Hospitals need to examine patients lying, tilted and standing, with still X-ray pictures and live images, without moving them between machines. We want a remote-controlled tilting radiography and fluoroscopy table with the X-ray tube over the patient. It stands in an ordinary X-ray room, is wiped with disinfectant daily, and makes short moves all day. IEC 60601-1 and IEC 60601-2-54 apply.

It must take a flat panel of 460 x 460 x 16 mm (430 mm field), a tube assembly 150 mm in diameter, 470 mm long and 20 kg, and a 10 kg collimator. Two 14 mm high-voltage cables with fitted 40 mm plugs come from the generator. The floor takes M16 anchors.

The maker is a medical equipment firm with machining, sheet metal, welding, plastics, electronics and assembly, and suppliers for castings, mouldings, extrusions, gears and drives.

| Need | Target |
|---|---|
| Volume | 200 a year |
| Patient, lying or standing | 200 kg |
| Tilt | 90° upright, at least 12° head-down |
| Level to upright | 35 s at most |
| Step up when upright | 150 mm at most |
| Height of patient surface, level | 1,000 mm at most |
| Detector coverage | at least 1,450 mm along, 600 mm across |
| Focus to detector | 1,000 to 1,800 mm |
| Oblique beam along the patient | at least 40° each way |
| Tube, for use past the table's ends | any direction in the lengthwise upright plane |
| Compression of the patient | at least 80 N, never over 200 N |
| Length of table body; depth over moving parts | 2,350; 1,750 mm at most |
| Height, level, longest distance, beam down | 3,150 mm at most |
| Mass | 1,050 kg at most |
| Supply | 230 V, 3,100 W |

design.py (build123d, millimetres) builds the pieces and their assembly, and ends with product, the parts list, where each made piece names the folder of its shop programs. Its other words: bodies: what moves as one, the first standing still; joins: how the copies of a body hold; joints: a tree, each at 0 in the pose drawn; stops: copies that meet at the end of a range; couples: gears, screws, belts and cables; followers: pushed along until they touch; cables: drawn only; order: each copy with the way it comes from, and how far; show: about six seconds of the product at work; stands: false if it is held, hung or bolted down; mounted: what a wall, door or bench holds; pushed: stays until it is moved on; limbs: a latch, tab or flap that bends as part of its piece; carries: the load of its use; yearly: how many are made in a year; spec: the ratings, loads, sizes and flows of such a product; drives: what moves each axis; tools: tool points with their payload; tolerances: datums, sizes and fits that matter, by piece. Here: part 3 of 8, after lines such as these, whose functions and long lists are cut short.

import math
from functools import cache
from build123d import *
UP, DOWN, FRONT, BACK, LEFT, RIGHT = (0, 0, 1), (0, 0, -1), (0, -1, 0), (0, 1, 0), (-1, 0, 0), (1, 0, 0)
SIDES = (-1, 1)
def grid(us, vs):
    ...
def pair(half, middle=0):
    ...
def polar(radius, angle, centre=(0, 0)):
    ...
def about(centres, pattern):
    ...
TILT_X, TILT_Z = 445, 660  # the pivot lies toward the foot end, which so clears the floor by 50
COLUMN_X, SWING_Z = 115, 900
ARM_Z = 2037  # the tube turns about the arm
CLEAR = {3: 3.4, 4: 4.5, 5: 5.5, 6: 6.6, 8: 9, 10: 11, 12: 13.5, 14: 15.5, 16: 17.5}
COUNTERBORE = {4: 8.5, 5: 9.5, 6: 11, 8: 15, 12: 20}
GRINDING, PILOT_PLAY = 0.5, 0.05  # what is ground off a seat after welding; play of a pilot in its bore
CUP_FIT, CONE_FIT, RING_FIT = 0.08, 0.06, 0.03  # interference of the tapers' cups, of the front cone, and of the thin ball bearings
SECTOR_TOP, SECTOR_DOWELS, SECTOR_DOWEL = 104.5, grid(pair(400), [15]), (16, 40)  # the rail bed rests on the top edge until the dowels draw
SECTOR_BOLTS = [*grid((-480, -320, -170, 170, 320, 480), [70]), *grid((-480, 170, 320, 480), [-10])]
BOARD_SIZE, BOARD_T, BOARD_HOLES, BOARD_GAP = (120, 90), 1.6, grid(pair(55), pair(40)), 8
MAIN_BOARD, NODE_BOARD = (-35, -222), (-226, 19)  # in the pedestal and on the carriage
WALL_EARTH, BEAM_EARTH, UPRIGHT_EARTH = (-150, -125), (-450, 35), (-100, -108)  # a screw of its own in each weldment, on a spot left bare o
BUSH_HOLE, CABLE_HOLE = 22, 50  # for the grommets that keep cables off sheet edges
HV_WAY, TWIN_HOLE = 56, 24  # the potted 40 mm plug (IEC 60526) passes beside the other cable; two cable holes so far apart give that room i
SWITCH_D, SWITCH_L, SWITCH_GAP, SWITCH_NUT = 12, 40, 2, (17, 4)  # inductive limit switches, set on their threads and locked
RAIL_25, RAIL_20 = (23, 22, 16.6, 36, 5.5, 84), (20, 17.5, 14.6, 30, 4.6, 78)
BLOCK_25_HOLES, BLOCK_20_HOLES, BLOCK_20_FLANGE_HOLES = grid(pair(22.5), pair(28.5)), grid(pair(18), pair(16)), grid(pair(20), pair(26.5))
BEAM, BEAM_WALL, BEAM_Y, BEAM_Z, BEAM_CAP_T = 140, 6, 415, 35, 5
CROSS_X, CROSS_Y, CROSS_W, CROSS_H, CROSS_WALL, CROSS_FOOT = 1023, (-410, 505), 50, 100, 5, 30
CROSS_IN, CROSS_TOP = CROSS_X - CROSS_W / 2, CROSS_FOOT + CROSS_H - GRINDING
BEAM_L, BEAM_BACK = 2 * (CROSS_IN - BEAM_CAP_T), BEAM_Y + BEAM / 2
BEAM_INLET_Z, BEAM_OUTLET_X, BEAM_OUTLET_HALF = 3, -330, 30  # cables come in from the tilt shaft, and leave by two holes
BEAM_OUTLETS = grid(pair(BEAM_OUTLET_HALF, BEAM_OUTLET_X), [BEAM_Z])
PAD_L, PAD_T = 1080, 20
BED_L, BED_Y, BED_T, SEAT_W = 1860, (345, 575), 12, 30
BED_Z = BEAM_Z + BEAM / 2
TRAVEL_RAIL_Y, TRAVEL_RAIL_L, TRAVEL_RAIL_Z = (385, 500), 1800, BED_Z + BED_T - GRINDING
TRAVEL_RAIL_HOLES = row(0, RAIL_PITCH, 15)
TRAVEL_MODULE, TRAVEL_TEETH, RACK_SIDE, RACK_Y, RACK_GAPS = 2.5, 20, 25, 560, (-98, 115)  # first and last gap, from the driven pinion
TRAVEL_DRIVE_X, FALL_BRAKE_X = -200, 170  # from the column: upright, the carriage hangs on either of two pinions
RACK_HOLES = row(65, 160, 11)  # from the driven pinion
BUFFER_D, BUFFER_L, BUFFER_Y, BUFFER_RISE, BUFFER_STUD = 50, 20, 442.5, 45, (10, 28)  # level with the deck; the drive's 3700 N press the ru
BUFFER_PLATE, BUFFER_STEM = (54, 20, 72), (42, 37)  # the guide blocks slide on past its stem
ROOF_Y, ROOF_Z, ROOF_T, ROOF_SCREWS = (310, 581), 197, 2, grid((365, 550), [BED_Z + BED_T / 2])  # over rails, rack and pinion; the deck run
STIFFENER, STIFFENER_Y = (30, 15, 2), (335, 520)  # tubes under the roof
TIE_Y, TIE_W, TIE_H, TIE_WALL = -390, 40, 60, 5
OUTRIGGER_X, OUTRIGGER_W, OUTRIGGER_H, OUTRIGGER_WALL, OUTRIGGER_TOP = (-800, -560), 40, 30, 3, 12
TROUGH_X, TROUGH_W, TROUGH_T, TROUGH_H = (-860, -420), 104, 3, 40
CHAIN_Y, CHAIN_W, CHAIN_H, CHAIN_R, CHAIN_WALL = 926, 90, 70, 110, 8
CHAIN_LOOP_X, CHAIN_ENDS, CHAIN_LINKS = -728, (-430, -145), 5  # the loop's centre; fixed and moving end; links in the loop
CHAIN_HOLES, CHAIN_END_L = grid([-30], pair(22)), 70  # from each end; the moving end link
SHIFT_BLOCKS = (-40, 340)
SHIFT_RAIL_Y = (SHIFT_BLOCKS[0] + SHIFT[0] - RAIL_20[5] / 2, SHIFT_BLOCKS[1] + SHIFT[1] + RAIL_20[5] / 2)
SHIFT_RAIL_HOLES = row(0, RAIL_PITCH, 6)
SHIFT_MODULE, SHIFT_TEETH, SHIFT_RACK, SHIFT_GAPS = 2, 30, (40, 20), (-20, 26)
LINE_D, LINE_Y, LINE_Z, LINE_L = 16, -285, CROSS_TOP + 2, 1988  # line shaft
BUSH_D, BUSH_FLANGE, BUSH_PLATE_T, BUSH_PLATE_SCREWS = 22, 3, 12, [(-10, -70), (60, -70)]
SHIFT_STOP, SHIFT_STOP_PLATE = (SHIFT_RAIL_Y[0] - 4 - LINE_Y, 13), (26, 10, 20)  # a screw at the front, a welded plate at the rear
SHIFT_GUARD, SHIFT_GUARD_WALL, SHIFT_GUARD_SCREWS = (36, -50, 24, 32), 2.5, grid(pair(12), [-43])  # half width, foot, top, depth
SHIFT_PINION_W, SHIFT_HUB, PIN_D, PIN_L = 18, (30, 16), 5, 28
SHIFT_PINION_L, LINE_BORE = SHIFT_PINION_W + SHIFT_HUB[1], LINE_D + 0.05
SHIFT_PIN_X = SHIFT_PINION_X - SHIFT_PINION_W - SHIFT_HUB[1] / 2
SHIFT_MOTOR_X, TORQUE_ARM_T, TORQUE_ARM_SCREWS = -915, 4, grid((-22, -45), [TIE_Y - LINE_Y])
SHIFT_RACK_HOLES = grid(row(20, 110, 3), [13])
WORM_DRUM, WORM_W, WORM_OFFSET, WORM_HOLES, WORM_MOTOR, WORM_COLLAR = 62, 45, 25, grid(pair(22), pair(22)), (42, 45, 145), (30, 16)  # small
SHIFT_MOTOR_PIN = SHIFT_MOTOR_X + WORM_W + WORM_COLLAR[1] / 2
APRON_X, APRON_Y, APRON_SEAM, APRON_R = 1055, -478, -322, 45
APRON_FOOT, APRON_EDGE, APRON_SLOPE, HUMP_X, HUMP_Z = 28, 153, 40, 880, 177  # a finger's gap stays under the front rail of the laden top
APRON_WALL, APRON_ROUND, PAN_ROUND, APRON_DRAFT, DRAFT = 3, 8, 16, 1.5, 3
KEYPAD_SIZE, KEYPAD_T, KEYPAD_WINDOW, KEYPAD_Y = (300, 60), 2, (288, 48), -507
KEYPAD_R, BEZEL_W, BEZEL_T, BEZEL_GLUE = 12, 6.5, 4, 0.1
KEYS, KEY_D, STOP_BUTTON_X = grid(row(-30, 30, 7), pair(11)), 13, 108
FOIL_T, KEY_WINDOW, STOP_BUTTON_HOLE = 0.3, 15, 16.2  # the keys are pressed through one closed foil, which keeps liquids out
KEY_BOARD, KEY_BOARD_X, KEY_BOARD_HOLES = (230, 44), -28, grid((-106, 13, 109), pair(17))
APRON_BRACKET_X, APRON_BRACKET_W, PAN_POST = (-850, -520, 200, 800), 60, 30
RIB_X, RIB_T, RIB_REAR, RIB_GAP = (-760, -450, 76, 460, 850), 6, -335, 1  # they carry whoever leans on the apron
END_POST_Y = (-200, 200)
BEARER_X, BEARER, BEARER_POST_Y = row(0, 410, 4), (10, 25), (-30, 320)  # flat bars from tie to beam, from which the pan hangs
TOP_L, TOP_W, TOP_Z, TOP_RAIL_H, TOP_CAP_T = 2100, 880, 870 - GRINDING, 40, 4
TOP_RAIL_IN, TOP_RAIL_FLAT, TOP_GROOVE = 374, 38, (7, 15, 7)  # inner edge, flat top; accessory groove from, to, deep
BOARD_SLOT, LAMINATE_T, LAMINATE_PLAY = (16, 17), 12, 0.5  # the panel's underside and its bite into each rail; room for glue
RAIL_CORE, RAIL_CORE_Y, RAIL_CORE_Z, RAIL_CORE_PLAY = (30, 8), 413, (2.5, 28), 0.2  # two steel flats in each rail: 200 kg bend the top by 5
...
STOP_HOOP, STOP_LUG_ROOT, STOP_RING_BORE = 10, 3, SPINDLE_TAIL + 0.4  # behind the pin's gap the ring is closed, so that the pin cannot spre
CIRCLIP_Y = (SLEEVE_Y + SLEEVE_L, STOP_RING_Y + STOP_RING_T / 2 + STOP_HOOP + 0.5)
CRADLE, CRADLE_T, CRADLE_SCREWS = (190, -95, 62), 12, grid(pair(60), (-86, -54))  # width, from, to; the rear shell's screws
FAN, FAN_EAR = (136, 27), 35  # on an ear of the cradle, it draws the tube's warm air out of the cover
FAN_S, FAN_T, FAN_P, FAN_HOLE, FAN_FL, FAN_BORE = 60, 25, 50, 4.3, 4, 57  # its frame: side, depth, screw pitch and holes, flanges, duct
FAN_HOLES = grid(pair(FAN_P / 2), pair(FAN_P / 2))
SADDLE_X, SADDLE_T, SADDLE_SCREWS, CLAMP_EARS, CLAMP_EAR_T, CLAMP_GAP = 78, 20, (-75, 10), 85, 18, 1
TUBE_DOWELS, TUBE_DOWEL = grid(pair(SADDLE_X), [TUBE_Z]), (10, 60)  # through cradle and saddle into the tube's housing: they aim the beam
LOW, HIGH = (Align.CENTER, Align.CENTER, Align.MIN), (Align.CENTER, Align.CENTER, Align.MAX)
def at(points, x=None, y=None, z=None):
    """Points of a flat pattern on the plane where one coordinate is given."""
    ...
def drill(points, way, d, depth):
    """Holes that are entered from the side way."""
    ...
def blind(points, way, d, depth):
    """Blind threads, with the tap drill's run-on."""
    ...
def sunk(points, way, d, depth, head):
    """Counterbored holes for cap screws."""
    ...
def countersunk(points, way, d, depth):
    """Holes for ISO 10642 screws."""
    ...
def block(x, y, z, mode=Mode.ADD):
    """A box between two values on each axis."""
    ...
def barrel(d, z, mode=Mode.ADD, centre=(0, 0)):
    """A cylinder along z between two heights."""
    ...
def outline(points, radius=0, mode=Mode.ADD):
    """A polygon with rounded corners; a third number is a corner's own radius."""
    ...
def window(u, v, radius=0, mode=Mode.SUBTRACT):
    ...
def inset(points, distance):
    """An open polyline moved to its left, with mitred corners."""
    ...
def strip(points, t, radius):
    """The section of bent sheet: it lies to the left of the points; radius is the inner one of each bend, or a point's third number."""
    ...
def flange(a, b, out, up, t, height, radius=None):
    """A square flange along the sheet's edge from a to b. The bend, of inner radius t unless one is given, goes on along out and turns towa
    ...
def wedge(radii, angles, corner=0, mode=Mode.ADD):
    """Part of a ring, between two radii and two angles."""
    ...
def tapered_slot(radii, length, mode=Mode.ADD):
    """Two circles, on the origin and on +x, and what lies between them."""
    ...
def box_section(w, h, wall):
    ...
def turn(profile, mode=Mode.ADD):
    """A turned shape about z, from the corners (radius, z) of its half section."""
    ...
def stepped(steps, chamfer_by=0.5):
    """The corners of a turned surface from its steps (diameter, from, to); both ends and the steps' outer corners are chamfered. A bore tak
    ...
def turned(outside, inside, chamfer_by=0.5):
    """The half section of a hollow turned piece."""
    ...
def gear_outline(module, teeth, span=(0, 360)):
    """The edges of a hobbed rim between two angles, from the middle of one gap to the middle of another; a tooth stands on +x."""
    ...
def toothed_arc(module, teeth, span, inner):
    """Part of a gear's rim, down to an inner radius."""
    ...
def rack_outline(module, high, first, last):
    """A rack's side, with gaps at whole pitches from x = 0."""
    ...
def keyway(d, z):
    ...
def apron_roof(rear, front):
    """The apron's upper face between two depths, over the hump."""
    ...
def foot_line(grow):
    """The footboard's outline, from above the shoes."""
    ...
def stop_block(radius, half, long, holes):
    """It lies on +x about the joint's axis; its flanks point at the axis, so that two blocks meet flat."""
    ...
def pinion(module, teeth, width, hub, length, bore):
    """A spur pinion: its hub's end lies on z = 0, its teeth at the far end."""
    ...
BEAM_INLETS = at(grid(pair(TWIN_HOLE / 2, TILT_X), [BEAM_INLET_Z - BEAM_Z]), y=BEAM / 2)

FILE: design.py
def make_beam():
    with BuildPart() as beam:
        with BuildSketch(Plane.YZ):
            box_section(BEAM, BEAM, BEAM_WALL)
        extrude(amount=BEAM_L / 2, both=True)
        drill(at([(x, z - BEAM_Z) for x, z in BEAM_OUTLETS], y=BEAM / 2) + BEAM_INLETS, BACK, CABLE_HOLE, BEAM_WALL + 2)
        drill([(TILT_X, -BEAM / 2, BEAM_INLET_Z - BEAM_Z)], FRONT, CABLE_HOLE, BEAM_WALL + 2)  # the plugs are led round the corner through it
        drill([(BEAM_OUTLET_X, -BEAM / 2, 0)], FRONT, BUSH_HOLE, BEAM_WALL + 2)  # leads to the keypad and the shift motor
        drill([(BEAM_EARTH[0], BEAM / 2, BEAM_EARTH[1] - BEAM_Z)], BACK, 5, BEAM_WALL)
    return beam.part


def make_beam_cap():
    with BuildPart() as cap:
        with BuildSketch():
            RectangleRounded(BEAM, BEAM, 2 * BEAM_WALL)
        extrude(amount=BEAM_CAP_T)
    return cap.part


def make_sector_pad():
    with BuildPart() as pad:
        block(pair(PAD_L / 2), (0, PAD_T), pair(BEAM / 2, BEAM_Z))
        drill(at(SECTOR_BOLTS, y=PAD_T), BACK, 14, PAD_T)
        drill(at(SECTOR_DOWELS, y=PAD_T), BACK, SECTOR_DOWEL[0], PAD_T)
        with BuildSketch(Plane.XZ):
            with Locations((0, BEAM_INLET_Z)):
                SlotCenterToCenter(TWIN_HOLE, CABLE_HOLE)
        extrude(amount=PAD_T, dir=BACK, mode=Mode.SUBTRACT)
    return pad.part


RACK_X = COLUMN_X + TRAVEL_DRIVE_X


def make_rail_bed():
    with BuildPart() as bed:
        block(pair(BED_L / 2), BED_Y, (0, BED_T))
        for y in (*TRAVEL_RAIL_Y, RACK_Y):  # seats for size 25 rails, and in one plane with them for the rack
            block(pair(BED_L / 2), pair(SEAT_W / 2, y), (BED_T - GRINDING, BED_T), Mode.SUBTRACT)
        drill(at(grid(TRAVEL_RAIL_HOLES, TRAVEL_RAIL_Y), z=0), DOWN, 6, BED_T)
        drill(at(about([(RACK_X, RACK_Y)], grid(RACK_HOLES, [0])), z=0), DOWN, CLEAR[8], BED_T)
        for s, way in zip(SIDES, (LEFT, RIGHT)):
            blind([(s * BED_L / 2, y, z - BED_Z) for y, z in ROOF_SCREWS], way, 5, 10)
    return bed.part


def make_drive_roof():
    half, foot, top = BED_L / 2 + ROOF_T, BED_Z + 1, ROOF_Z + ROOF_T
    with BuildPart() as roof:
        with BuildSketch(Plane.XZ.offset(-ROOF_Y[0])):
            strip([(half, foot), (half, top), (-half, top), (-half, foot)], ROOF_T, ROOF_T)
        extrude(amount=ROOF_Y[1] - ROOF_Y[0], dir=BACK)
        for s, way in zip(SIDES, (LEFT, RIGHT)):
            drill(at(ROOF_SCREWS, x=s * half), way, CLEAR[5], ROOF_T)
    return roof.part


def make_roof_stiffener():
    with BuildPart() as tube:
        with BuildSketch(Plane.YZ):
            box_section(*STIFFENER)
        extrude(amount=BED_L / 2 - 2 * ROOF_T, both=True)
    return tube.part


SHIFT_RAIL_MIDDLE = sum(SHIFT_RAIL_Y) / 2


def make_cross_arm():
    with BuildPart() as arm:  # drilled on both sides, so that it fits either end
        with BuildSketch(Plane.XZ.offset(-CROSS_Y[0])):
            with Locations((0, CROSS_FOOT + CROSS_H / 2)):
                box_section(CROSS_W, CROSS_H, CROSS_WALL)
        extrude(amount=CROSS_Y[1] - CROSS_Y[0], dir=BACK)
        block(pair(CROSS_W), CROSS_Y, (CROSS_TOP, CROSS_TOP + CROSS_WALL), Mode.SUBTRACT)  # seat for a size 20 rail
        drill([(0, SHIFT_RAIL_MIDDLE + y, CROSS_TOP) for y in SHIFT_RAIL_HOLES], UP, 5, CROSS_WALL)
        drill(at(grid([0], END_POST_Y), z=CROSS_FOOT), DOWN, 5, CROSS_WALL)
        for s, way in zip(SIDES, (LEFT, RIGHT)):
            drill(at(about([(LINE_Y, LINE_Z)], BUSH_PLATE_SCREWS), x=s * CROSS_W / 2), way, 5, CROSS_WALL)
    return arm.part


def make_shift_stop():
    wide, t, high = SHIFT_STOP_PLATE
    with BuildPart() as plate:
        with BuildSketch(Plane.XZ):
            outline([(-wide / 2, 0), (wide / 2, 0), (wide / 2, high, 2), (-wide / 2, high, 2)])
        extrude(amount=t, dir=BACK)
    return plate.part


def make_apron_rib():
    wall, foot = APRON_WALL + RIB_GAP, CROSS_FOOT + TIE_H
    rear, hump, edge, front = inset([*apron_roof(RIB_REAR, APRON_Y), (APRON_Y, foot + 25)], wall)
    with BuildPart() as rib:
        with BuildSketch(Plane.YZ):
            outline([(*rear, 5), (*hump, 40 - wall), (*edge, APRON_ROUND), (*front, 5), (TIE_Y - TIE_W / 2, foot), (TIE_Y + TIE_W / 2, foot), (rear[0], rear[1] - 25, 5)])
        extrude(amount=RIB_T / 2, both=True)
    return rib.part


def make_pan_bearer():
    wide, high = BEARER
    with BuildPart() as bar:
        block(pair(wide / 2), (TIE_Y + TIE_W / 2, BEAM_Y - BEAM / 2), (0, high))
        blind(at(grid([0], BEARER_POST_Y), z=0), DOWN, 5, 10)
    return bar.part


def make_tie():
    with BuildPart() as tie:
        with BuildSketch(Plane.YZ):
            box_section(TIE_W, TIE_H, TIE_WALL)
        extrude(amount=CROSS_IN, both=True)
        drill(at(grid(APRON_BRACKET_X, [0]), z=-TIE_H / 2), DOWN, 5, TIE_WALL)
        drill([(SHIFT_MOTOR_X + x, 0, TIE_H / 2) for x, _ in TORQUE_ARM_SCREWS], UP, 5, TIE_WALL)
    return tie.part


def make_outrigger():
    with BuildPart() as arm:
        with BuildSketch(Plane.XZ.offset(-BEAM_BACK)):
            with Locations((0, -OUTRIGGER_H / 2)):
                box_section(OUTRIGGER_W, OUTRIGGER_H, OUTRIGGER_WALL)
        extrude(amount=CHAIN_Y + TROUGH_W / 2 - BEAM_BACK, dir=BACK)
    return arm.part


def make_chain_trough():
    with BuildPart() as trough:
        with BuildSketch(Plane.YZ.offset(TROUGH_X[0])):
            strip([(-TROUGH_W / 2, TROUGH_H), (-TROUGH_W / 2, 0), (TROUGH_W / 2, 0), (TROUGH_W / 2, TROUGH_H)], TROUGH_T, TROUGH_T)
        extrude(amount=TROUGH_X[1] - TROUGH_X[0])
        drill(at(about([(CHAIN_ENDS[0], 0)], CHAIN_HOLES), z=0), DOWN, CLEAR[5], TROUGH_T)
    return trough.part


def make_buffer_plate():
    (wide, t, high), (stem, neck) = BUFFER_PLATE, BUFFER_STEM
    with BuildPart() as plate:
        with BuildSketch(Plane.YZ):
            half = [(stem / 2, 0), (stem / 2, neck, 3), (wide / 2, BUFFER_RISE, 10), (wide / 2, high, 20)]
            outline(half + [(-y, *rest) for y, *rest in half[::-1]])
        extrude(amount=t / 2, both=True)
        drill([(t / 2, 0, BUFFER_RISE)], RIGHT, BUFFER_STUD[0], t)
    return plate.part


def rack(module, wide, high, first, last):
    with BuildPart() as bar:
        with BuildSketch(Plane.XZ.offset(-wide / 2)):
            rack_outline(module, high, first, last)
        extrude(amount=wide)
    return bar.part


def make_travel_rack():
    with BuildPart() as bar:
        add(rack(TRAVEL_MODULE, RACK_SIDE, RACK_SIDE, *RACK_GAPS))
        blind(at(grid(RACK_HOLES, [0]), z=0), DOWN, 8, 12)
    return bar.part


def make_shift_rack():
    wide, high = SHIFT_RACK
    with BuildPart() as bar:
        add(rack(SHIFT_MODULE, wide, high, *SHIFT_GAPS))
        drill(at([(x, high - z) for x, z in SHIFT_RACK_HOLES], y=wide / 2), BACK, CLEAR[6], wide)
    return bar.part


def make_shift_pinion():
    hub, long = SHIFT_HUB
    with BuildPart() as gear:
        add(pinion(SHIFT_MODULE, SHIFT_TEETH, SHIFT_PINION_W, hub, SHIFT_PINION_L, LINE_BORE))
        drill([(hub / 2, 0, long / 2)], RIGHT, PIN_D, hub)  # for a spring pin
    return gear.part


LINE_PINS = [*pair(SHIFT_PIN_X), SHIFT_MOTOR_PIN]


def make_line_shaft():
    with BuildPart() as shaft:  # bright drawn bar, h9
        Cylinder(LINE_D / 2, LINE_L, rotation=(0, 90, 0))
        drill(at(grid(LINE_PINS, [0]), z=LINE_D / 2), UP, PIN_D, LINE_D)
    return shaft.part


def make_bush_plate():
    (front, low), (rear, _) = BUSH_PLATE_SCREWS
    with BuildPart() as plate:
        with BuildSketch(Plane.YZ):
            window((front - 14, rear + 14), (low - 14, 24), 10, Mode.ADD)
        extrude(amount=BUSH_PLATE_T / 2, both=True)
        for points, d in (([(0, 0)], BUSH_D), (BUSH_PLATE_SCREWS, CLEAR[5]), ([SHIFT_STOP], 8), (SHIFT_GUARD_SCREWS, 4)):
            drill(at(points, x=BUSH_PLATE_T / 2), RIGHT, d, BUSH_PLATE_T)
    return plate.part


def make_shift_guard():
    half, foot, top, deep = SHIFT_GUARD
    with BuildPart() as guard:  # it stands on the bush plate, and is open toward the rack
        with BuildSketch():
            outline([(-half, top), (-half, foot, 18), (half, foot, 18), (half, top)])
        extrude(amount=deep)
        for r, reach in ((half - SHIFT_GUARD_WALL, deep - SHIFT_GUARD_WALL), (SHIFT_HUB[0] / 2 + 1.5, deep)):
            with BuildSketch():
                Circle(r)
                window(pair(r), (0, top), 0, Mode.ADD)
            extrude(amount=reach, mode=Mode.SUBTRACT)
        drill(at(SHIFT_GUARD_SCREWS, z=0), DOWN, CLEAR[4], deep)
    return guard.part


def make_torque_arm():
    t, tie, foot = TORQUE_ARM_T, TIE_Y - LINE_Y, CROSS_FOOT + TIE_H - LINE_Z
    with BuildPart() as arm:
        with BuildSketch(Plane.YZ):
            outline([(tie - 14, foot + 2 * t), (tie + 14, foot + 2 * t), (tie + 14, foot + 3 * t), (31, foot + 3 * t, 5), (31, 31, 5), (-31, 31, 5), (-31, 12), (tie - 14, foot + 28, 5)])
        extrude(amount=t, dir=LEFT)
        flange((0, tie - 14, foot + 2 * t), (0, tie + 14, foot + 2 * t), DOWN, LEFT, t, 56)
        drill([(0, 0, 0)], RIGHT, WORM_COLLAR[0], t)
        drill(at(WORM_HOLES, x=0), RIGHT, CLEAR[5], t)
        drill(at(TORQUE_ARM_SCREWS, z=foot), DOWN, CLEAR[5], t)
    return arm.part


def make_apron_bracket():
    wall, t = APRON_Y + APRON_WALL - TIE_Y, CROSS_FOOT - APRON_FOOT
    with BuildPart() as bracket:
        with BuildSketch(Plane.YZ):
            strip([(wall, 80), (wall, 0), (TIE_W / 2 - 5, 0)], t, t)
        extrude(amount=APRON_BRACKET_W / 2, both=True)
        drill([(0, 0, 0)], DOWN, CLEAR[5], t)
    return bracket.part


KEY_BOARD_POSTS = about([(KEY_BOARD_X, 0)], KEY_BOARD_HOLES)
STANDOFF_HOLE = 4.2  # M3 self-clinching standoff


def make_keypad_plate():
    with BuildPart() as plate:
        with BuildSketch():
            RectangleRounded(*KEYPAD_SIZE, KEYPAD_R)
        extrude(amount=KEYPAD_T)
        for points, d in ((KEYS, KEY_WINDOW), ([(STOP_BUTTON_X, 0)], STOP_BUTTON_HOLE), (KEY_BOARD_POSTS, STANDOFF_HOLE)):
            drill(at(points, z=0), DOWN, d, KEYPAD_T)
    return plate.part


def make_keypad_foil():
    with BuildPart() as foil:  # glued on all over; the stop button's seal shuts its one hole
        with BuildSketch():
            RectangleRounded(*KEYPAD_SIZE, KEYPAD_R)
        extrude(amount=FOIL_T)
        drill([(STOP_BUTTON_X, 0, 0)], DOWN, STOP_BUTTON_HOLE, FOIL_T)
    return foil.part


def make_keypad_bezel():
    with BuildPart() as bezel:
        with BuildSketch():
            for grow, mode in ((BEZEL_W, Mode.ADD), (0.3, Mode.SUBTRACT)):
                RectangleRounded(*[side + 2 * grow for side in KEYPAD_SIZE], KEYPAD_R + grow, mode=mode)
        extrude(amount=BEZEL_T)
    return bezel.part


def circuit_board(size, holes):
    with BuildPart() as board:
        Box(*size, BOARD_T, align=LOW)
        drill(at(holes, z=0), DOWN, 3.2, BOARD_T)
    return board.part


def make_keypad_board():
    with BuildPart() as board:
        add(circuit_board(KEY_BOARD, KEY_BOARD_HOLES))
        drill(at(about(KEYS, grid([-KEY_BOARD_X], pair(4.5))), z=0), DOWN, 2, BOARD_T)  # for the keys' locating pegs
    return board.part


def make_control_board():
    return circuit_board(BOARD_SIZE, BOARD_HOLES)


# ======== Table top and footrest

TOP_INSIDE = TOP_L - 2 * TOP_CAP_T
TOP_LIP = BOARD_SLOT[0] + LAMINATE_T + 3


def top_rail_section():
    """The side rail's outline, and its chamber, in which the steel flats lie on ledges."""
    out, (low, high, deep), (under, bite) = TOP_W / 2, TOP_GROOVE, BOARD_SLOT
    over, wide, (floor, ledge) = under + LAMINATE_T + LAMINATE_PLAY, RAIL_CORE[0] / 2 + RAIL_CORE_PLAY, RAIL_CORE_Z
    room, waist = RAIL_CORE[1] + RAIL_CORE_PLAY, wide - RAIL_CORE_LEDGE
    half = [(wide, floor), (wide, floor + room), (waist, floor + room, 1), (waist, ledge, 1), (wide, ledge), (wide, ledge + room)]
    return ([(TOP_RAIL_IN + RAIL_CHAMFER[0], 0), (out, 0), (out, low), (out - deep, low), (out - deep, high), (out, high), (out, TOP_RAIL_H, 3), (out - TOP_RAIL_FLAT, TOP_RAIL_H, 12), (TOP_RAIL_IN, TOP_LIP - 0.5),
             (TOP_RAIL_IN, over), (TOP_RAIL_IN + bite, over), (TOP_RAIL_IN + bite, under), (TOP_RAIL_IN, under), (TOP_RAIL_IN, RAIL_CHAMFER[1])],
            [(RAIL_CORE_Y + s * y, *rest) for s in SIDES for y, *rest in half[::s]])


BAR_SCREWS = about(grid(pair(CROSS_X), [0]), BAR_END_SCREWS)
RAIL_SCREWS = [(x, y) for x, y in BAR_SCREWS if y > 0]

def make_top_rail():
    rim, chamber = top_rail_section()
    with BuildPart() as rail:
        with BuildSketch(Plane.YZ):
            outline(rim)
            outline(chamber, mode=Mode.SUBTRACT)
        extrude(amount=TOP_INSIDE / 2, both=True)
        drill(at(RAIL_SCREWS, z=0), DOWN, RAIL_HOLE, RAIL_CORE_Z[0])
        drill(at(grid(LATCH_HOLES, [LATCH_Z]), y=TOP_W / 2), BACK, LATCH_D + 1, LATCH_DEPTH)
        drill(at(grid(STRAP_HOLES, [LATCH_Z]), y=TOP_W / 2), BACK, STRAP_D, LATCH_DEPTH)
        for s, way in zip(SIDES, (LEFT, RIGHT)):
            blind([(s * TOP_INSIDE / 2, *RAIL_END_SCREW)], way, 4, 10)
    return rail.part


def make_rail_core():
    with BuildPart() as flat:  # bonded in over its whole length; the lower one takes the bars' screws
        block(pair(TOP_INSIDE / 2 - 1), pair(RAIL_CORE[0] / 2, RAIL_CORE_Y), (0, RAIL_CORE[1]))
        drill(at(RAIL_SCREWS, z=0), DOWN, 6, RAIL_CORE[1])
    return flat.part


def make_top_panel():
    with BuildPart() as panel:  # bought to size: carbon skins on foam let the beam through and carry the patient
        Box(TOP_INSIDE - 2 * LAMINATE_PLAY, 2 * (TOP_RAIL_IN + BOARD_SLOT[1] - LAMINATE_PLAY), LAMINATE_T, align=LOW)
    return panel.part


def make_top_end():
    half = [*top_rail_section()[0][1:8], (TOP_RAIL_IN, TOP_LIP, 12)]
    with BuildPart() as end:
        with BuildSketch(Plane.YZ):
            outline(half + [(-y, *rest) for y, *rest in half[::-1]])
        extrude(amount=TOP_CAP_T)
        countersunk(at(grid(pair(RAIL_END_SCREW[0]), RAIL_END_SCREW[1:]), x=TOP_CAP_T), RIGHT, 4, TOP_CAP_T)
    return end.part


SHIFT_BLOCK_SCREWS = about(grid([0], SHIFT_BLOCKS), [(x, y) for y, x in BLOCK_20_HOLES])
SHIFT_RACK_SCREWS = about([(LINE_Y, -BAR)], SHIFT_RACK_HOLES)


def make_top_bar():
    with BuildPart() as bar:  # drilled on both sides, so that it fits either end
        Box(BAR, BAR_L, BAR, align=HIGH)
        sunk(at(SHIFT_BLOCK_SCREWS, z=0), UP, 5, BAR, BAR_SINK)
        for d, deep in ((BAR_END_HOLE, BAR), (COUNTERBORE[6], BAR_SINK)):  # the bar floats in them until it is aligned
            drill(at(BAR_END_SCREWS, z=-BAR), DOWN, d, deep)
        for s, way in zip(SIDES, (LEFT, RIGHT)):
            blind(at(SHIFT_RACK_SCREWS, x=s * BAR / 2), way, 6, 13)
            blind(at(BAR_COVER_SCREWS, x=s * BAR / 2), way, 4, 10)
    return bar.part


def bar_cover(legs):
    """The leg at the rear is short, to pass the roof of the travel drive."""
    with BuildPart() as cover:
        with BuildSketch():
            strip([(-legs[0], -TOP_W / 2), (0, -TOP_W / 2), (0, TOP_W / 2), (-legs[1], TOP_W / 2)], BAR_COVER_T, BAR_COVER_T)
        extrude(amount=BAR - 1, dir=DOWN)
        drill(at([(y, z + 0.5) for y, z in BAR_COVER_SCREWS], x=0), RIGHT, CLEAR[4], BAR_COVER_T)
    return cover.part


def make_head_bar_cover():
    return bar_cover((BAR, BAR_COVER_L[0]))


def make_foot_bar_cover():
    return bar_cover((BAR_COVER_L[1], BAR))


def shoe_section():
    """It lies on the side rail, and its tongue runs in the accessory groove."""
    wall, (low, high, deep), over = TOP_W / 2 + SHOE_PLAY, TOP_GROOVE, TOP_RAIL_H
    tongue = [(wall, high - TONGUE_PLAY), (wall - deep, high - TONGUE_PLAY), (wall - deep, low + TONGUE_PLAY), (wall, low + TONGUE_PLAY)]
    return [(SHOE_OUT, 0, 3), (SHOE_OUT, SHOE_H, SHOE_R), (SHOE_IN, SHOE_H, 9), (SHOE_IN, over, 3), (wall, over), *tongue, (wall, 0)]


def shoe_grip():
    with BuildSketch(Plane.XZ.offset(-SHOE_OUT)) as grip:
        window(*SHOE_GRIP, 8, Mode.ADD)
    return grip.sketch


def make_footrest_shoe():
    with BuildPart() as shoe:
        with BuildSketch(Plane.YZ):
            outline(shoe_section())
        extrude(amount=SHOE_L / 2, both=True)
        with BuildSketch(Plane.XZ):  # round noses
            window(pair(SHOE_L), (SHOE_H - SHOE_R, 2 * SHOE_H), 0, Mode.ADD)
            window(pair(SHOE_L / 2), (0, SHOE_H + 0.1), SHOE_R)
        extrude(amount=TOP_W, dir=BACK, mode=Mode.SUBTRACT)
        extrude(shoe_grip(), amount=SHOE_GRIP_DEPTH, dir=FRONT, mode=Mode.SUBTRACT)
        wall = SHOE_OUT - TOP_W / 2
        drill([(0, SHOE_OUT, LATCH_Z)], BACK, LATCH_D, wall)
        blind(at(grid(LEAF_SCREWS, [LATCH_Z]), y=SHOE_OUT), BACK, 4, 8)
    return shoe.part


def make_footboard():
    line = foot_line(0)
    with BuildPart() as board:
        with BuildSketch(Plane.YZ):
            step = [(line[0][0], SHOE_H), (SHOE_IN, SHOE_H, 0), (SHOE_IN, FOOT_SILL)]
            outline([*line[1:5], *[(-y, *rest) for y, *rest in step], *step[::-1]])
        extrude(amount=FOOT_T)
    return board.part


def make_gusset():
    with BuildPart() as gusset:
        with BuildSketch(Plane.XZ):
            with BuildLine():
                Polyline((-GUSSET_L, 3), (-GUSSET_L, 0), (0, 0), (0, GUSSET_H), (-3, GUSSET_H))
                RadiusArc((-3, GUSSET_H), (-GUSSET_L, 3), GUSSET_L + 10)
            make_face()
        extrude(amount=GUSSET_T / 2, both=True)
    return gusset.part


def leaf_line():
    """The latch leaf's inner face, from its lip to its root."""
    (tip, root, _), (high, low), lift = LEAF, LEAF_JOGGLE, LATCH_COLLAR[1]
    return [polar(10, 160, (tip, lift)), (tip, lift), (high, lift), (low, 0), (root, 0)]


def make_latch_leaf():
    wide, lift = LEAF[2], LATCH_COLLAR[1]
    with BuildPart() as leaf:  # it is bent further than it sits, and presses on the pin's collar; a finger lifts its lip
        with BuildSketch():
            strip(leaf_line(), LEAF_T, 4 * LEAF_T)
        extrude(amount=wide / 2, both=True)
        with BuildSketch(Plane.XZ):  # the pin's head is hooked in through the keyhole
            SlotCenterPoint((LEAF_KEYHOLE / 2, 0), (-1, 0), LATCH_NECK[0] + 0.5)
            with Locations((LEAF_KEYHOLE, 0)):
                Circle(LATCH_HEAD[0] / 2 + 0.3)
        extrude(amount=lift + LEAF_T, dir=BACK, mode=Mode.SUBTRACT)
        drill(at(grid(LEAF_SCREWS, [0]), y=0), FRONT, CLEAR[4], LEAF_T)
    return leaf.part


LATCH_PIN_L = SHOE_OUT - TOP_W / 2 + LATCH_BITE
LATCH_NECK_END = LATCH_COLLAR[1] + LATCH_NECK[1]


def make_latch_pin():
    top, d = LATCH_NECK_END + LATCH_HEAD[1], LATCH_D - LATCH_PLAY
    with BuildPart() as pin:
        steps = [(d, -LATCH_PIN_L, 0), (LATCH_COLLAR[0], 0, LATCH_COLLAR[1]), (LATCH_NECK[0], LATCH_COLLAR[1], LATCH_NECK_END), (LATCH_HEAD[0], LATCH_NECK_END, top)]
        turn([(0, -LATCH_PIN_L), (d / 2 - 1, -LATCH_PIN_L), (d / 2, 1 - LATCH_PIN_L), *[(size / 2, z) for size, *span in steps for z in span][1:-1], (LATCH_HEAD[0] / 2, top - 0.4), (LATCH_HEAD[0] / 2 - 0.4, top), (0, top)])
    return pin.part


# ======== Carriage and detector

DECK_SCREWS = about(DECK_BLOCKS, BLOCK_25_HOLES)


def make_deck():
    with BuildPart() as deck:
        with BuildSketch():
            window(pair(DECK_L / 2), (DECK_Y, UPRIGHT_Y), 0, Mode.ADD)
            for x in (TRAVEL_DRIVE_X, FALL_BRAKE_X):  # for the pinions and the gearheads' noses
                window(pair(GEARBOX_PILOT / 2 + 1, x), (RACK_Y - RACK_SIDE / 2 - 3, UPRIGHT_Y + 20), 5)
            window(pair(100), (DECK_Y + 35, UPRIGHT_Y - 60), 25)
        extrude(amount=DECK_T)
        drill(at(DECK_SCREWS, z=0), DOWN, CLEAR[8], DECK_T)
        for s, way in zip(SIDES, (LEFT, RIGHT)):
            blind([(s * DECK_L / 2, y, z - DECK_Z) for y, z in WIPER_SCREWS], way, 5, 12)
    return deck.part


def make_deck_wiper():
    gap, level, (wide, high, _) = WIPER_GAP, TILT_Z - SWING_Z, STIFFENER
    seat, roof = level + TRAVEL_RAIL_Z, level + ROOF_Z
    with BuildPart() as wiper:  # it leaves no finger room over bed, rails and rack, bears the roof when that is leant on, and meets the buffer in front of the deck's end
        with BuildSketch(Plane.YZ):
            window(ROOF_Y, (seat + GRINDING + gap, roof - gap), 3, Mode.ADD)
            for y in TRAVEL_RAIL_Y:
                window(pair(RAIL_25[0] / 2 + gap, y), (level, seat + RAIL_25[1] + gap), 1)
            window((RACK_Y - RACK_SIDE / 2 - gap, DRUM_Y), (level, seat + RACK_SIDE + gap), 1)
            for y in STIFFENER_Y:
                window(pair(wide / 2 + gap, y), (roof - high - 0.5, roof + high), 1)
        extrude(amount=WIPER_T / 2, both=True)
        drill(at(WIPER_SCREWS, x=WIPER_T / 2), RIGHT, CLEAR[5], WIPER_T)
    return wiper.part


NODE_POSTS = about([NODE_BOARD], BOARD_HOLES)


def make_upright():
    with BuildPart() as upright:
        with BuildSketch(Plane.XZ):
            outline(UPRIGHT, 10)
        extrude(amount=UPRIGHT_T, dir=BACK)
        for points, d in (([(0, 0)], SLEW_RELIEF), (SLEW_OUTER + ARC_SCREWS + about([TRAVEL_DRIVE, FALL_BRAKE], GEARBOX_HOLES), 8), ([TRAVEL_DRIVE, FALL_BRAKE], GEARBOX_PILOT + PILOT_PLAY),
                          (SWING_SWITCHES, SWITCH_D), ([DETECTOR_CABLE], DETECTOR_WAY), (ARC_DOWELS, ARC_DOWEL[0]), ([polar(r, a) for r in SWING_STOP_RADII for a in UPRIGHT_STOPS], 10)):
            drill(at(points, y=0), FRONT, d, UPRIGHT_T)
        drill([(0, UPRIGHT_T, 0)], BACK, SLEW_OD + PILOT_PLAY, SLEW_RECESS)  # it centres the bearing's outer ring
        countersunk(at(POSTS, y=0), FRONT, 8, UPRIGHT_T)
        blind(at(DRUM_SCREWS, y=0), FRONT, 4, 11)
        blind(at(NODE_POSTS, y=UPRIGHT_T), BACK, 3, 8)
        blind(at([UPRIGHT_EARTH], y=UPRIGHT_T), BACK, 5, 10)
    return upright.part


def make_swing_stop():
    return stop_block(SWING_STOP_R, SWING_STOP_HALF, 52, SWING_STOP_HOLES)


def make_detector_fork():
    low, high = FORK_Z
    with BuildPart() as fork:
        with BuildSketch(Plane.YZ):
            outline([(-TRAY / 2, high - 28, 6), (DECK_Y - 90, low, 40), (DECK_Y, low, 4), (DECK_Y, DECK_Z + DECK_T), (FORK_TAIL, DECK_Z + DECK_T),
                     (FORK_TAIL, high - FORK_DROP, 4), (TRAY / 2, high - FORK_DROP, 20), (TRAY / 2 - 30, high, 20), (-TRAY / 2, high, 6)])
        extrude(amount=FORK_T / 2, both=True)
        drill(at(TRAY_SCREWS, x=FORK_T / 2), RIGHT, CLEAR[5], FORK_T)
    return fork.part


def make_detector_tray():
    t, edge = TRAY_T, TRAY / 2 - 2 * TRAY_T
    with BuildPart() as tray:
        Box(2 * edge, 2 * edge, t, align=LOW)
        for x, y, _ in (LEFT, RIGHT, FRONT, BACK):  # the grid slides out over the front flange
            flange((x * edge - y * (edge - t), y * edge + x * (edge - t), 0), (x * edge + y * (edge - t), y * edge - x * (edge - t), 0), (x, y, 0), UP, t, GRID[0] - 0.5 if y < 0 else TRAY_H)
        drill(at(DETECTOR_HOLES, z=0), DOWN, CLEAR[4], t)
        drill([(DETECTOR_CABLE[0], TRAY / 2, DETECTOR_CABLE[1] - TRAY_Z)], BACK, BUSH_HOLE, t)
        for s, way in zip(SIDES, (LEFT, RIGHT)):
            drill([(s * TRAY / 2, y, z - TRAY_Z) for y, z in TRAY_SCREWS], way, CLEAR[5], t)
    return tray.part


def guide_section():
    """The detector guide: one groove for the ion chamber, one for the grid."""
    inner, outer = DETECTOR / 2 + 0.5, TRAY / 2 - TRAY_T
    grooves = [p for z, t in (GRID, CHAMBER) for p in ((inner, z + t + 0.3), (inner + GUIDE_GROOVE, z + t + 0.3), (inner + GUIDE_GROOVE, z), (inner, z))]
    return [(inner, TRAY_T), (outer - 2, TRAY_T), (outer, TRAY_T + 2), (outer, TRAY_H), (inner, TRAY_H), *grooves]


def make_detector_guide():
    with BuildPart() as guide:
        with BuildSketch(Plane.XZ):
            outline(guide_section())
        extrude(amount=GUIDE_L / 2, both=True)
        blind([(TRAY / 2 - TRAY_T, y, z - TRAY_Z) for y, z in TRAY_SCREWS], RIGHT, 5, 9.5)
        blind(at([p for p in LID_SCREWS if p[0] > 0], z=TRAY_H), UP, 4, 10)
    return guide.part


def make_detector_lid():
    with BuildPart() as lid:
        with BuildSketch():
            RectangleRounded(TRAY, TRAY, 4)
        extrude(amount=TRAY_T)
        drill(at(LID_SCREWS, z=0), DOWN, CLEAR[4], TRAY_T)
    return lid.part


def make_grid_handle():
    (wide, deep, heights), (slot_l, slot_w, slot_y), (floor, t) = GRID_HANDLE, GRID_SLOT, GRID
    with BuildPart() as handle:  # its back, on y = 0, lies on the tray's front flange
        with BuildSketch(Plane.XY.offset(heights[0])):
            outline([(-wide / 2, 0), (12 - wide / 2, -deep, 12), (wide / 2 - 12, -deep, 12), (wide / 2, 0)])
            with Locations((0, -slot_y)):
                SlotOverall(slot_l, slot_w, mode=Mode.SUBTRACT)
        extrude(amount=heights[1] - heights[0])
        block(pair(wide), (-GRID_GRIP, 0), (floor, floor + t + 0.1), Mode.SUBTRACT)
        drill(at(MAGNETS, y=0), BACK, MAGNET[0] + 0.1, MAGNET[1])
    return handle.part


def make_swing_arc():
    with BuildPart() as arc:
        with BuildSketch():
            toothed_arc(SWING_MODULE, ARC_TEETH, ARC_SPAN, ARC_INNER)
        extrude(amount=ARC_T)
        countersunk(at(ARC_SCREWS, z=0), DOWN, 8, ARC_T)
        drill(at(ARC_DOWELS, z=0), DOWN, ARC_DOWEL[0], ARC_T)
    return arc.part


def keyed_pinion(module, teeth, width, length, hub, bore):
    with BuildPart() as gear:
        add(pinion(module, teeth, width, hub, length, bore))
        keyway(bore, (0, length))  # DIN 6885
        drill([(0, hub / 2, PINION_SET)], BACK, 6, hub / 2)  # set screw
    return gear.part


def make_travel_pinion():
    return keyed_pinion(TRAVEL_MODULE, TRAVEL_TEETH, RACK_SIDE, TRAVEL_PINION_L, PINION_HUB, GEARBOX_SHAFT)


def make_swing_pinion():
    return keyed_pinion(SWING_MODULE, SWING_TEETH, SWING_PINION_W, SWING_PINION_L, SWING_PINION_HUB, SWING_SHAFT)


def make_turn_pinion():
    return keyed_pinion(TURN_MODULE, TURN_TEETH[1], TURN_GEAR_T, TURN_PINION_L, TURN_PINION_HUB, TURN_SHAFT)


UPRIGHT_BACK = UPRIGHT_Y + UPRIGHT_T
POST_L = DRUM_BACK_Y - UPRIGHT_BACK


def make_drum_post():
    with BuildPart() as post:
        barrel(POST, (0, POST_L))
        blind([(0, 0, 0)], DOWN, 8, 20)
        blind([(0, 0, POST_L)], UP, 8, 20)
    return post.part


# ======== Column

CORE_FACE = CORE_Y + CORE_FRONT_T
PRESS_RAIL_MIDDLE, MAST_RAIL_MIDDLE = sum(PRESS_RAIL_Z) / 2, sum(MAST_RAIL_Z) / 2
PRESS_RAIL_SCREWS = [(PRESS_X, PRESS_RAIL_MIDDLE + z) for z in PRESS_RAIL_HOLES]
MAST_RAIL_SCREWS = [(MAST_Y, MAST_RAIL_MIDDLE + z) for z in MAST_RAIL_HOLES]
HOOD_MIDDLE = sum(HOOD_Y) / 2


def make_core_front():
    half = CORE_W / 2
    low, out, high = [polar(math.sqrt(2) * SWING_EAR, SWING_ANGLE + a, SWING_DRIVE) for a in (-135, -45, 45)]
    with BuildPart() as plate:
        with BuildSketch(Plane.XZ):  # the ear carries the swing gear motor
            outline([(-half, CORE_FOOT), (half, CORE_FOOT), (half, low[1] - 10), (*low, 10), (*out, 10), (*high, 10), (half, high[1]), (half, CORE_TOP), (-half, CORE_TOP)])
            window(pair(NOTCH_W / 2 + 2 * COVER_T + 0.5), (NOTCH_Z, CORE_TOP + 20), 6)
        extrude(amount=CORE_FRONT_T, dir=BACK)
        for points, d in (([(0, 0)], SLEW_PILOT), ([SWING_DRIVE], SWING_PILOT + PILOT_PLAY), (PRESS_STOPS, 8), ([HOME_SWITCH], SWITCH_D),
                          (PRESS_RAIL_SCREWS + HOUSING_BRACKETS + PRESS_UNIT_SCREWS, 5), ([PRESS_CABLES], 24), (grid([0], SWING_STOP_RADII), 10)):
            drill(at(points, y=0), FRONT, d, CORE_FRONT_T)
        countersunk(at(about([SWING_DRIVE], SWING_HOLES), y=0), FRONT, 8, CORE_FRONT_T)
        countersunk(at(SLEW_INNER, y=CORE_FRONT_T), BACK, 8, CORE_FRONT_T)
    return plate.part


CLIP_SCREWS = grid([LOOP_Y + CLIP_REACH], CLIP_Z)


def make_core_side():
    t = CORE_SIDE_T
    with BuildPart() as plate:
        with BuildSketch(Plane.YZ):
            window((CORE_FACE, CORE_BACK_Y), (CORE_FOOT, CORE_TOP), 0, Mode.ADD)
            for spans in CORE_WINDOWS:
                window(*spans, 15)
        extrude(amount=t / 2, both=True)
        block((t / 2 - GRINDING, t / 2), pair(SEAT_W / 2, MAST_Y), (CORE_FOOT, CORE_TOP), Mode.SUBTRACT)  # seat for a size 20 rail
        for points, d in ((MAST_RAIL_SCREWS, CLEAR[6]), (MAST_STOPS, 8), (about([(HOOD_MIDDLE, 0)], HOOD_SCREWS), 4), (CLIP_SCREWS, 5)):
            drill(at(points, x=t / 2), RIGHT, d, t)
        blind([(0, CORE_BACK_Y, z) for x, z in CORE_SCREWS if x > 0], BACK, 6, 16)
        blind([(0, y, CORE_TOP) for x, y in CAP_SCREWS if x > 0], UP, 4, 10)
    return plate.part


def make_right_core_side():
    with BuildPart() as plate:
        add(mirror(make_core_side(), Plane.YZ, mode=Mode.PRIVATE))
    return plate.part


def make_loop_guide():
    with BuildPart() as flat:
        block(pair(LOOP_GUIDE[0] / 2), (0, LOOP_GUIDE[1]), LOOP_GUIDE_Z)
    return flat.part


LIFT_UNIT_SCREWS, TAIL_SCREWS = about([(0, LIFT_SCREW_Z[1])], LIFT_UNIT[2]), about([(0, LIFT_SCREW_Z[0])], TAIL_HOLES)
NUT_BLOCK_AT = about([(0, LIFT_NUT_Z)], NUT_BLOCK_SCREWS)


def make_drive_plate():
    with BuildPart() as plate:
        with BuildSketch(Plane.XZ):
            window(pair(CORE_BACK_W / 2), (CORE_FOOT, CORE_TOP), 4, Mode.ADD)
        extrude(amount=CORE_BACK_T, dir=BACK)
        for points, d in ((TAIL_SCREWS, 6), (BACK_COVER_SCREWS, 4), ([COLUMN_INLET], HV_WAY + 4), (NUT_BLOCK_AT, 12)):
            drill(at(points, y=0), FRONT, d, CORE_BACK_T)
        countersunk(at(CORE_SCREWS + LIFT_UNIT_SCREWS, y=CORE_BACK_T), BACK, 6, CORE_BACK_T)
    return plate.part


def make_slew_spigot():
    with BuildPart() as spigot:  # it centres the column on the bearing's inner ring
        turn(turned([(SLEW_PILOT - PILOT_PLAY, -8, 0), (SLEW_ROLLERS - 8, 0, SLEW_SPIGOT), (SLEW_BORE - PILOT_PLAY, SLEW_SPIGOT, SLEW_SPIGOT + 8)], [(SLEW_PILOT - 15, -8, SLEW_SPIGOT + 8)]))
        drill(at(SLEW_INNER, z=0), DOWN, CLEAR[8], SLEW_SPIGOT)
    return spigot.part


MAST_BACK, ARM_UP = MAST_Y + MAST_D / 2, ARM_Z - SWING_Z
NUT_CLIP = (NUT_BLOCK[0] / 2, LOOP_Y + CLIP_REACH - LIFT_Y, NUT_BLOCK[2] / 2)


def make_nut_block():
    wide, deep, high = NUT_BLOCK
    body, *_, holes, screw = NUT_20
    with BuildPart() as holder:
        block(pair(wide / 2), (MAST_BACK - LIFT_Y, MAST_BACK - LIFT_Y + deep), (0, high))
        drill([(0, 0, 0)], DOWN, body + NUT_PLAY, high)
        blind(at(holes, z=0), DOWN, screw, 12)
        blind([NUT_CLIP], RIGHT, 5, 10)
        sunk(at(NUT_BLOCK_SCREWS, y=MAST_BACK - LIFT_Y + deep), BACK, 5, deep, deep - NUT_BLOCK_GRIP)
    return holder.part


MAST_BLOCK_SCREWS = about(grid([MAST_Y], MAST_BLOCKS), [(y, z) for z, y in BLOCK_20_FLANGE_HOLES])
MAST_TOP, MAST_SEAT = ARM_UP + ARM / 2, (MAST_W / 2 - GRINDING, MAST_BLOCKS[1] + RAIL_20[5] / 2)


MAST_OUTLETS = at(grid([0], pair(TWIN_HOLE / 2, ARM_UP)), y=-MAST_D / 2)


def make_mast():
    with BuildPart() as mast:
        with BuildSketch(Plane.XY.offset(MAST_FOOT)):
            box_section(MAST_W, MAST_D, MAST_WALL)
        extrude(amount=MAST_TOP - MAST_FOOT)  # it ends level with the arm, which is welded on all round; the top seam is bevelled and ground flush
        for s, way in zip(SIDES, (LEFT, RIGHT)):
            block((s * MAST_SEAT[0], s * MAST_W), pair(MAST_D), (MAST_FOOT, MAST_SEAT[1]), Mode.SUBTRACT)  # seat for the guide blocks
            drill([(s * MAST_W / 2, y - MAST_Y, z) for y, z in MAST_BLOCK_SCREWS], way, 5, MAST_WALL)
        drill(at(NUT_BLOCK_AT, y=MAST_D / 2), BACK, 5, MAST_WALL)
        drill(MAST_OUTLETS, FRONT, CABLE_HOLE, MAST_WALL)
    return mast.part


def make_mast_shim():
    wide, long, t = MAST_SHIM
    with BuildPart() as shim:
        with BuildSketch():
            RectangleRounded(wide, long, 2)
        extrude(amount=t)
        drill(at([(y, z) for z, y in BLOCK_20_FLANGE_HOLES], z=0), DOWN, CLEAR[5], t)
    return shim.part


def make_mast_cap():
    with BuildPart() as cap:  # it comes off, to lead the plugs round into the arm
        with BuildSketch():
            RectangleRounded(MAST_W, MAST_D, 2 * MAST_WALL)
        extrude(amount=MAST_CAP_T)
        with BuildSketch():
            box_section(MAST_W - 2 * MAST_WALL, MAST_D - 2 * MAST_WALL, MAST_WALL / 2)
        extrude(amount=-10)
    return cap.part


def make_tube_arm():
    with BuildPart() as arm:
        with BuildSketch(Plane.XZ.offset(-ARM_Y)):
            box_section(ARM, ARM, ARM_WALL)
        extrude(amount=MAST_Y - MAST_D / 2 - ARM_Y, dir=BACK)
        for s, way in zip(SIDES, (DOWN, UP)):
            countersunk(at(grid([0], SLEEVE_SCREWS), z=s * ARM / 2), way, 6, ARM_WALL)
        drill([(ARM / 2, TURN_LEAD_Y, 0)], RIGHT, BUSH_HOLE, ARM_WALL)
        drill(at(TURN_HOOD_SCREWS, x=ARM / 2), RIGHT, 4, ARM_WALL)
        drill([(0, STOP_RING_Y, ARM / 2)], UP, 8, ARM_WALL)  # stop screw
    return arm.part


def make_arm_oval():
    with BuildPart() as oval:
        with BuildSketch():
            Ellipse(OVAL[0] / 2, OVAL[1] / 2)
            Ellipse(OVAL[0] / 2 - OVAL_BAND, OVAL[1] / 2 - OVAL_BAND, mode=Mode.SUBTRACT)
        extrude(amount=OVAL_T)
    return oval.part


SLEEVE_D, TURN_PLATE_Y = ARM - 2 * ARM_WALL - 0.4, ARM_Y - TURN_PLATE_T


def turn_outline():
    """Round the turn gear and its pinion, with an ear for the third screw."""
    with BuildSketch() as shape:
        tapered_slot(TURN_CASE_R, TURN_X)
        SlotCenterPoint(Vector(TURN_CASE_SCREWS[2]) / 2, TURN_CASE_SCREWS[2], TURN_CASE_BOSS + 2)
    return shape.sketch


def make_turn_plate():
    with BuildPart() as plate:  # it centres the sleeve and the gear motor, and so sets the mesh
        extrude(turn_outline(), amount=TURN_PLATE_T)
        for points, d in (([(0, 0)], SLEEVE_D + PILOT_PLAY), ([(TURN_X, 0)], TURN_PILOT + PILOT_PLAY), (about([(TURN_X, 0)], TURN_HOLES), CLEAR[5]), (TURN_CASE_SCREWS, 4)):
            drill(at(points, z=0), DOWN, d, TURN_PLATE_T)
    return plate.part


def make_turn_case():
    with BuildPart() as case:
        extrude(turn_outline(), amount=TURN_CASE_H)
        with BuildSketch():
            tapered_slot([r - TURN_WALL for r in TURN_CASE_R], TURN_X)
            with Locations(TURN_CASE_SCREWS):
                Circle(TURN_CASE_BOSS / 2, mode=Mode.SUBTRACT)
        extrude(amount=TURN_CASE_H - TURN_WALL, mode=Mode.SUBTRACT)
        barrel(SPINDLE_FLANGE + 3, (0, TURN_CASE_H), Mode.SUBTRACT)
        drill(at(TURN_CASE_SCREWS, z=0), DOWN, CLEAR[4], TURN_CASE_H)
    return case.part

def make_turn_hood():
    half, t = TURN_HOOD_FOOT
    with BuildPart() as hood:  # about the arm's axis; it is open toward the plate and the arm
        block((ARM / 2, ARM / 2 + t), (ARM_Y, ARM_Y + TURN_HOOD_L), pair(half))
        for wall, mode in ((0, Mode.ADD), (TURN_WALL, Mode.SUBTRACT)):
            with BuildSketch(Plane.XZ.offset(-ARM_Y)):
                window((ARM / 2, TURN_X), pair(TURN_HOOD_R - wall), 0, Mode.ADD)
                with Locations((TURN_X, 0)):
                    Circle(TURN_HOOD_R - wall)
            extrude(amount=TURN_HOOD_L - wall, dir=BACK, mode=mode)
        drill(at(TURN_HOOD_SCREWS, x=ARM / 2), LEFT, CLEAR[4], t)
    return hood.part


def make_turn_gear():
    with BuildPart() as gear:
        with BuildSketch():
            add(Face(Wire(gear_outline(TURN_MODULE, TURN_TEETH[0]))))
        extrude(amount=TURN_GEAR_T)
        barrel(TURN_GEAR_BORE, (0, TURN_GEAR_T), Mode.SUBTRACT)
        countersunk(at(TURN_GEAR_SCREWS, z=0), DOWN, 5, TURN_GEAR_T)
    return gear.part


def make_turn_sleeve():
    (_, front, front_w), (_, rear, rear_w), collar = TURN_FRONT, TURN_REAR, TURN_PLATE_Y - SLEEVE_Y
    back = SLEEVE_L - rear_w
    with BuildPart() as sleeve:  # N7 seats for a 6814 and a 6813 bearing
        bores = [(front - RING_FIT, 0, front_w), (front - 6, front_w, front_w + 3), (SLEEVE_BORE, front_w + 3, back - 3), (rear - 6, back - 3, back), (rear - RING_FIT, back, SLEEVE_L)]
        turn(turned([(ARM, 0, collar), (SLEEVE_D, collar, SLEEVE_L)], bores))
        for s, way in zip(SIDES, (FRONT, BACK)):
            drill([(0, s * SLEEVE_D / 2, y - SLEEVE_Y) for y in SLEEVE_SCREWS], way, 6, SLEEVE_D / 2)
    return sleeve.part


SPINDLE_GROOVES = [(y - SPINDLE_Y, y - SPINDLE_Y + CIRCLIP[2] + CIRCLIP_PLAY) for y in CIRCLIP_Y]


def spindle_section():
    front, rear, end = SLEEVE_Y - SPINDLE_Y, SPINDLE_GROOVES[0][0], SPINDLE_END - SPINDLE_Y
    outside = stepped([(SPINDLE_FLANGE, 0, SPINDLE_FLANGE_T), (TURN_GEAR_BORE - PILOT_PLAY, SPINDLE_FLANGE_T, front), (TURN_FRONT[0] + RING_FIT / 2, front, front + TURN_FRONT[2]),
                       (SPINDLE_WAIST, front + TURN_FRONT[2], rear - TURN_REAR[2]), (TURN_REAR[0] + RING_FIT / 2, rear - TURN_REAR[2], rear), (SPINDLE_TAIL, rear, end)])
    notches = [(d / 2, z) for near, far in SPINDLE_GROOVES for d, z in ((SPINDLE_TAIL, near), (CIRCLIP[0], near), (CIRCLIP[0], far), (SPINDLE_TAIL, far))]
    return outside[:-3] + notches[1:] + outside[-2:] + stepped([(SPINDLE_BORE, 0, end)], -1)[::-1]


def make_turn_spindle():
    with BuildPart() as spindle:  # k6 seats; the grooves take DIN 471 circlips
        turn(spindle_section())
        blind(at(SPINDLE_SCREWS, z=0), DOWN, 6, 12)
        blind(at(TURN_GEAR_SCREWS, z=SPINDLE_FLANGE_T), UP, 5, 10)
        drill(at(SPINDLE_DOWELS, z=0), DOWN, SPINDLE_DOWEL[0], SPINDLE_FLANGE_T)
        drill([(SPINDLE_TAIL / 2, 0, STOP_RING_Y - SPINDLE_Y)], RIGHT, STOP_PIN[0], SPINDLE_TAIL / 2)
    return spindle.part


def make_stop_ring():
    wide, reach = STOP_LUG
    with BuildPart() as stop:  # the spindle's pin lies in its gap, and takes it round
        with BuildSketch(Plane.XY.offset(-STOP_RING_T / 2)) as section:
            Circle(STOP_RING_D / 2)
            window(pair(wide / 2), (0, reach), 1, Mode.ADD)
            fillet(section.vertices().filter_by_position(Axis.Y, wide, STOP_RING_D / 2), STOP_LUG_ROOT)
            Circle(STOP_RING_BORE / 2, mode=Mode.SUBTRACT)
        extrude(amount=STOP_RING_T + STOP_HOOP)
        with BuildSketch():
            wedge((10, reach), pair(STOP_RING_GAP))
        extrude(amount=STOP_RING_T / 2, both=True, mode=Mode.SUBTRACT)
    return stop.part


CRADLE_Y = SPINDLE_Y - CRADLE_T


def make_cradle():
    wide, low, high = CRADLE
    with BuildPart() as cradle:
        with BuildSketch(Plane.XZ):
            window(pair(wide / 2), (low, high), 12, Mode.ADD)
            window((0, FAN[0] + FAN_EAR), pair(FAN_EAR, FAN[1]), 8, Mode.ADD)
        extrude(amount=CRADLE_T, dir=BACK)
        for points, d in (([(0, 0)], SPINDLE_BORE + 4), (SPINDLE_SCREWS, CLEAR[6]), (grid(pair(SADDLE_X), SADDLE_SCREWS), CLEAR[8]), (CRADLE_SCREWS, 5), ([FAN], FAN_BORE),
                          (SPINDLE_DOWELS, SPINDLE_DOWEL[0]), (TUBE_DOWELS, TUBE_DOWEL[0])):
            drill(at(points, y=0), FRONT, d, CRADLE_T)
        countersunk(at(about([FAN], FAN_HOLES), y=CRADLE_T), BACK, 4, CRADLE_T)
    return cradle.part
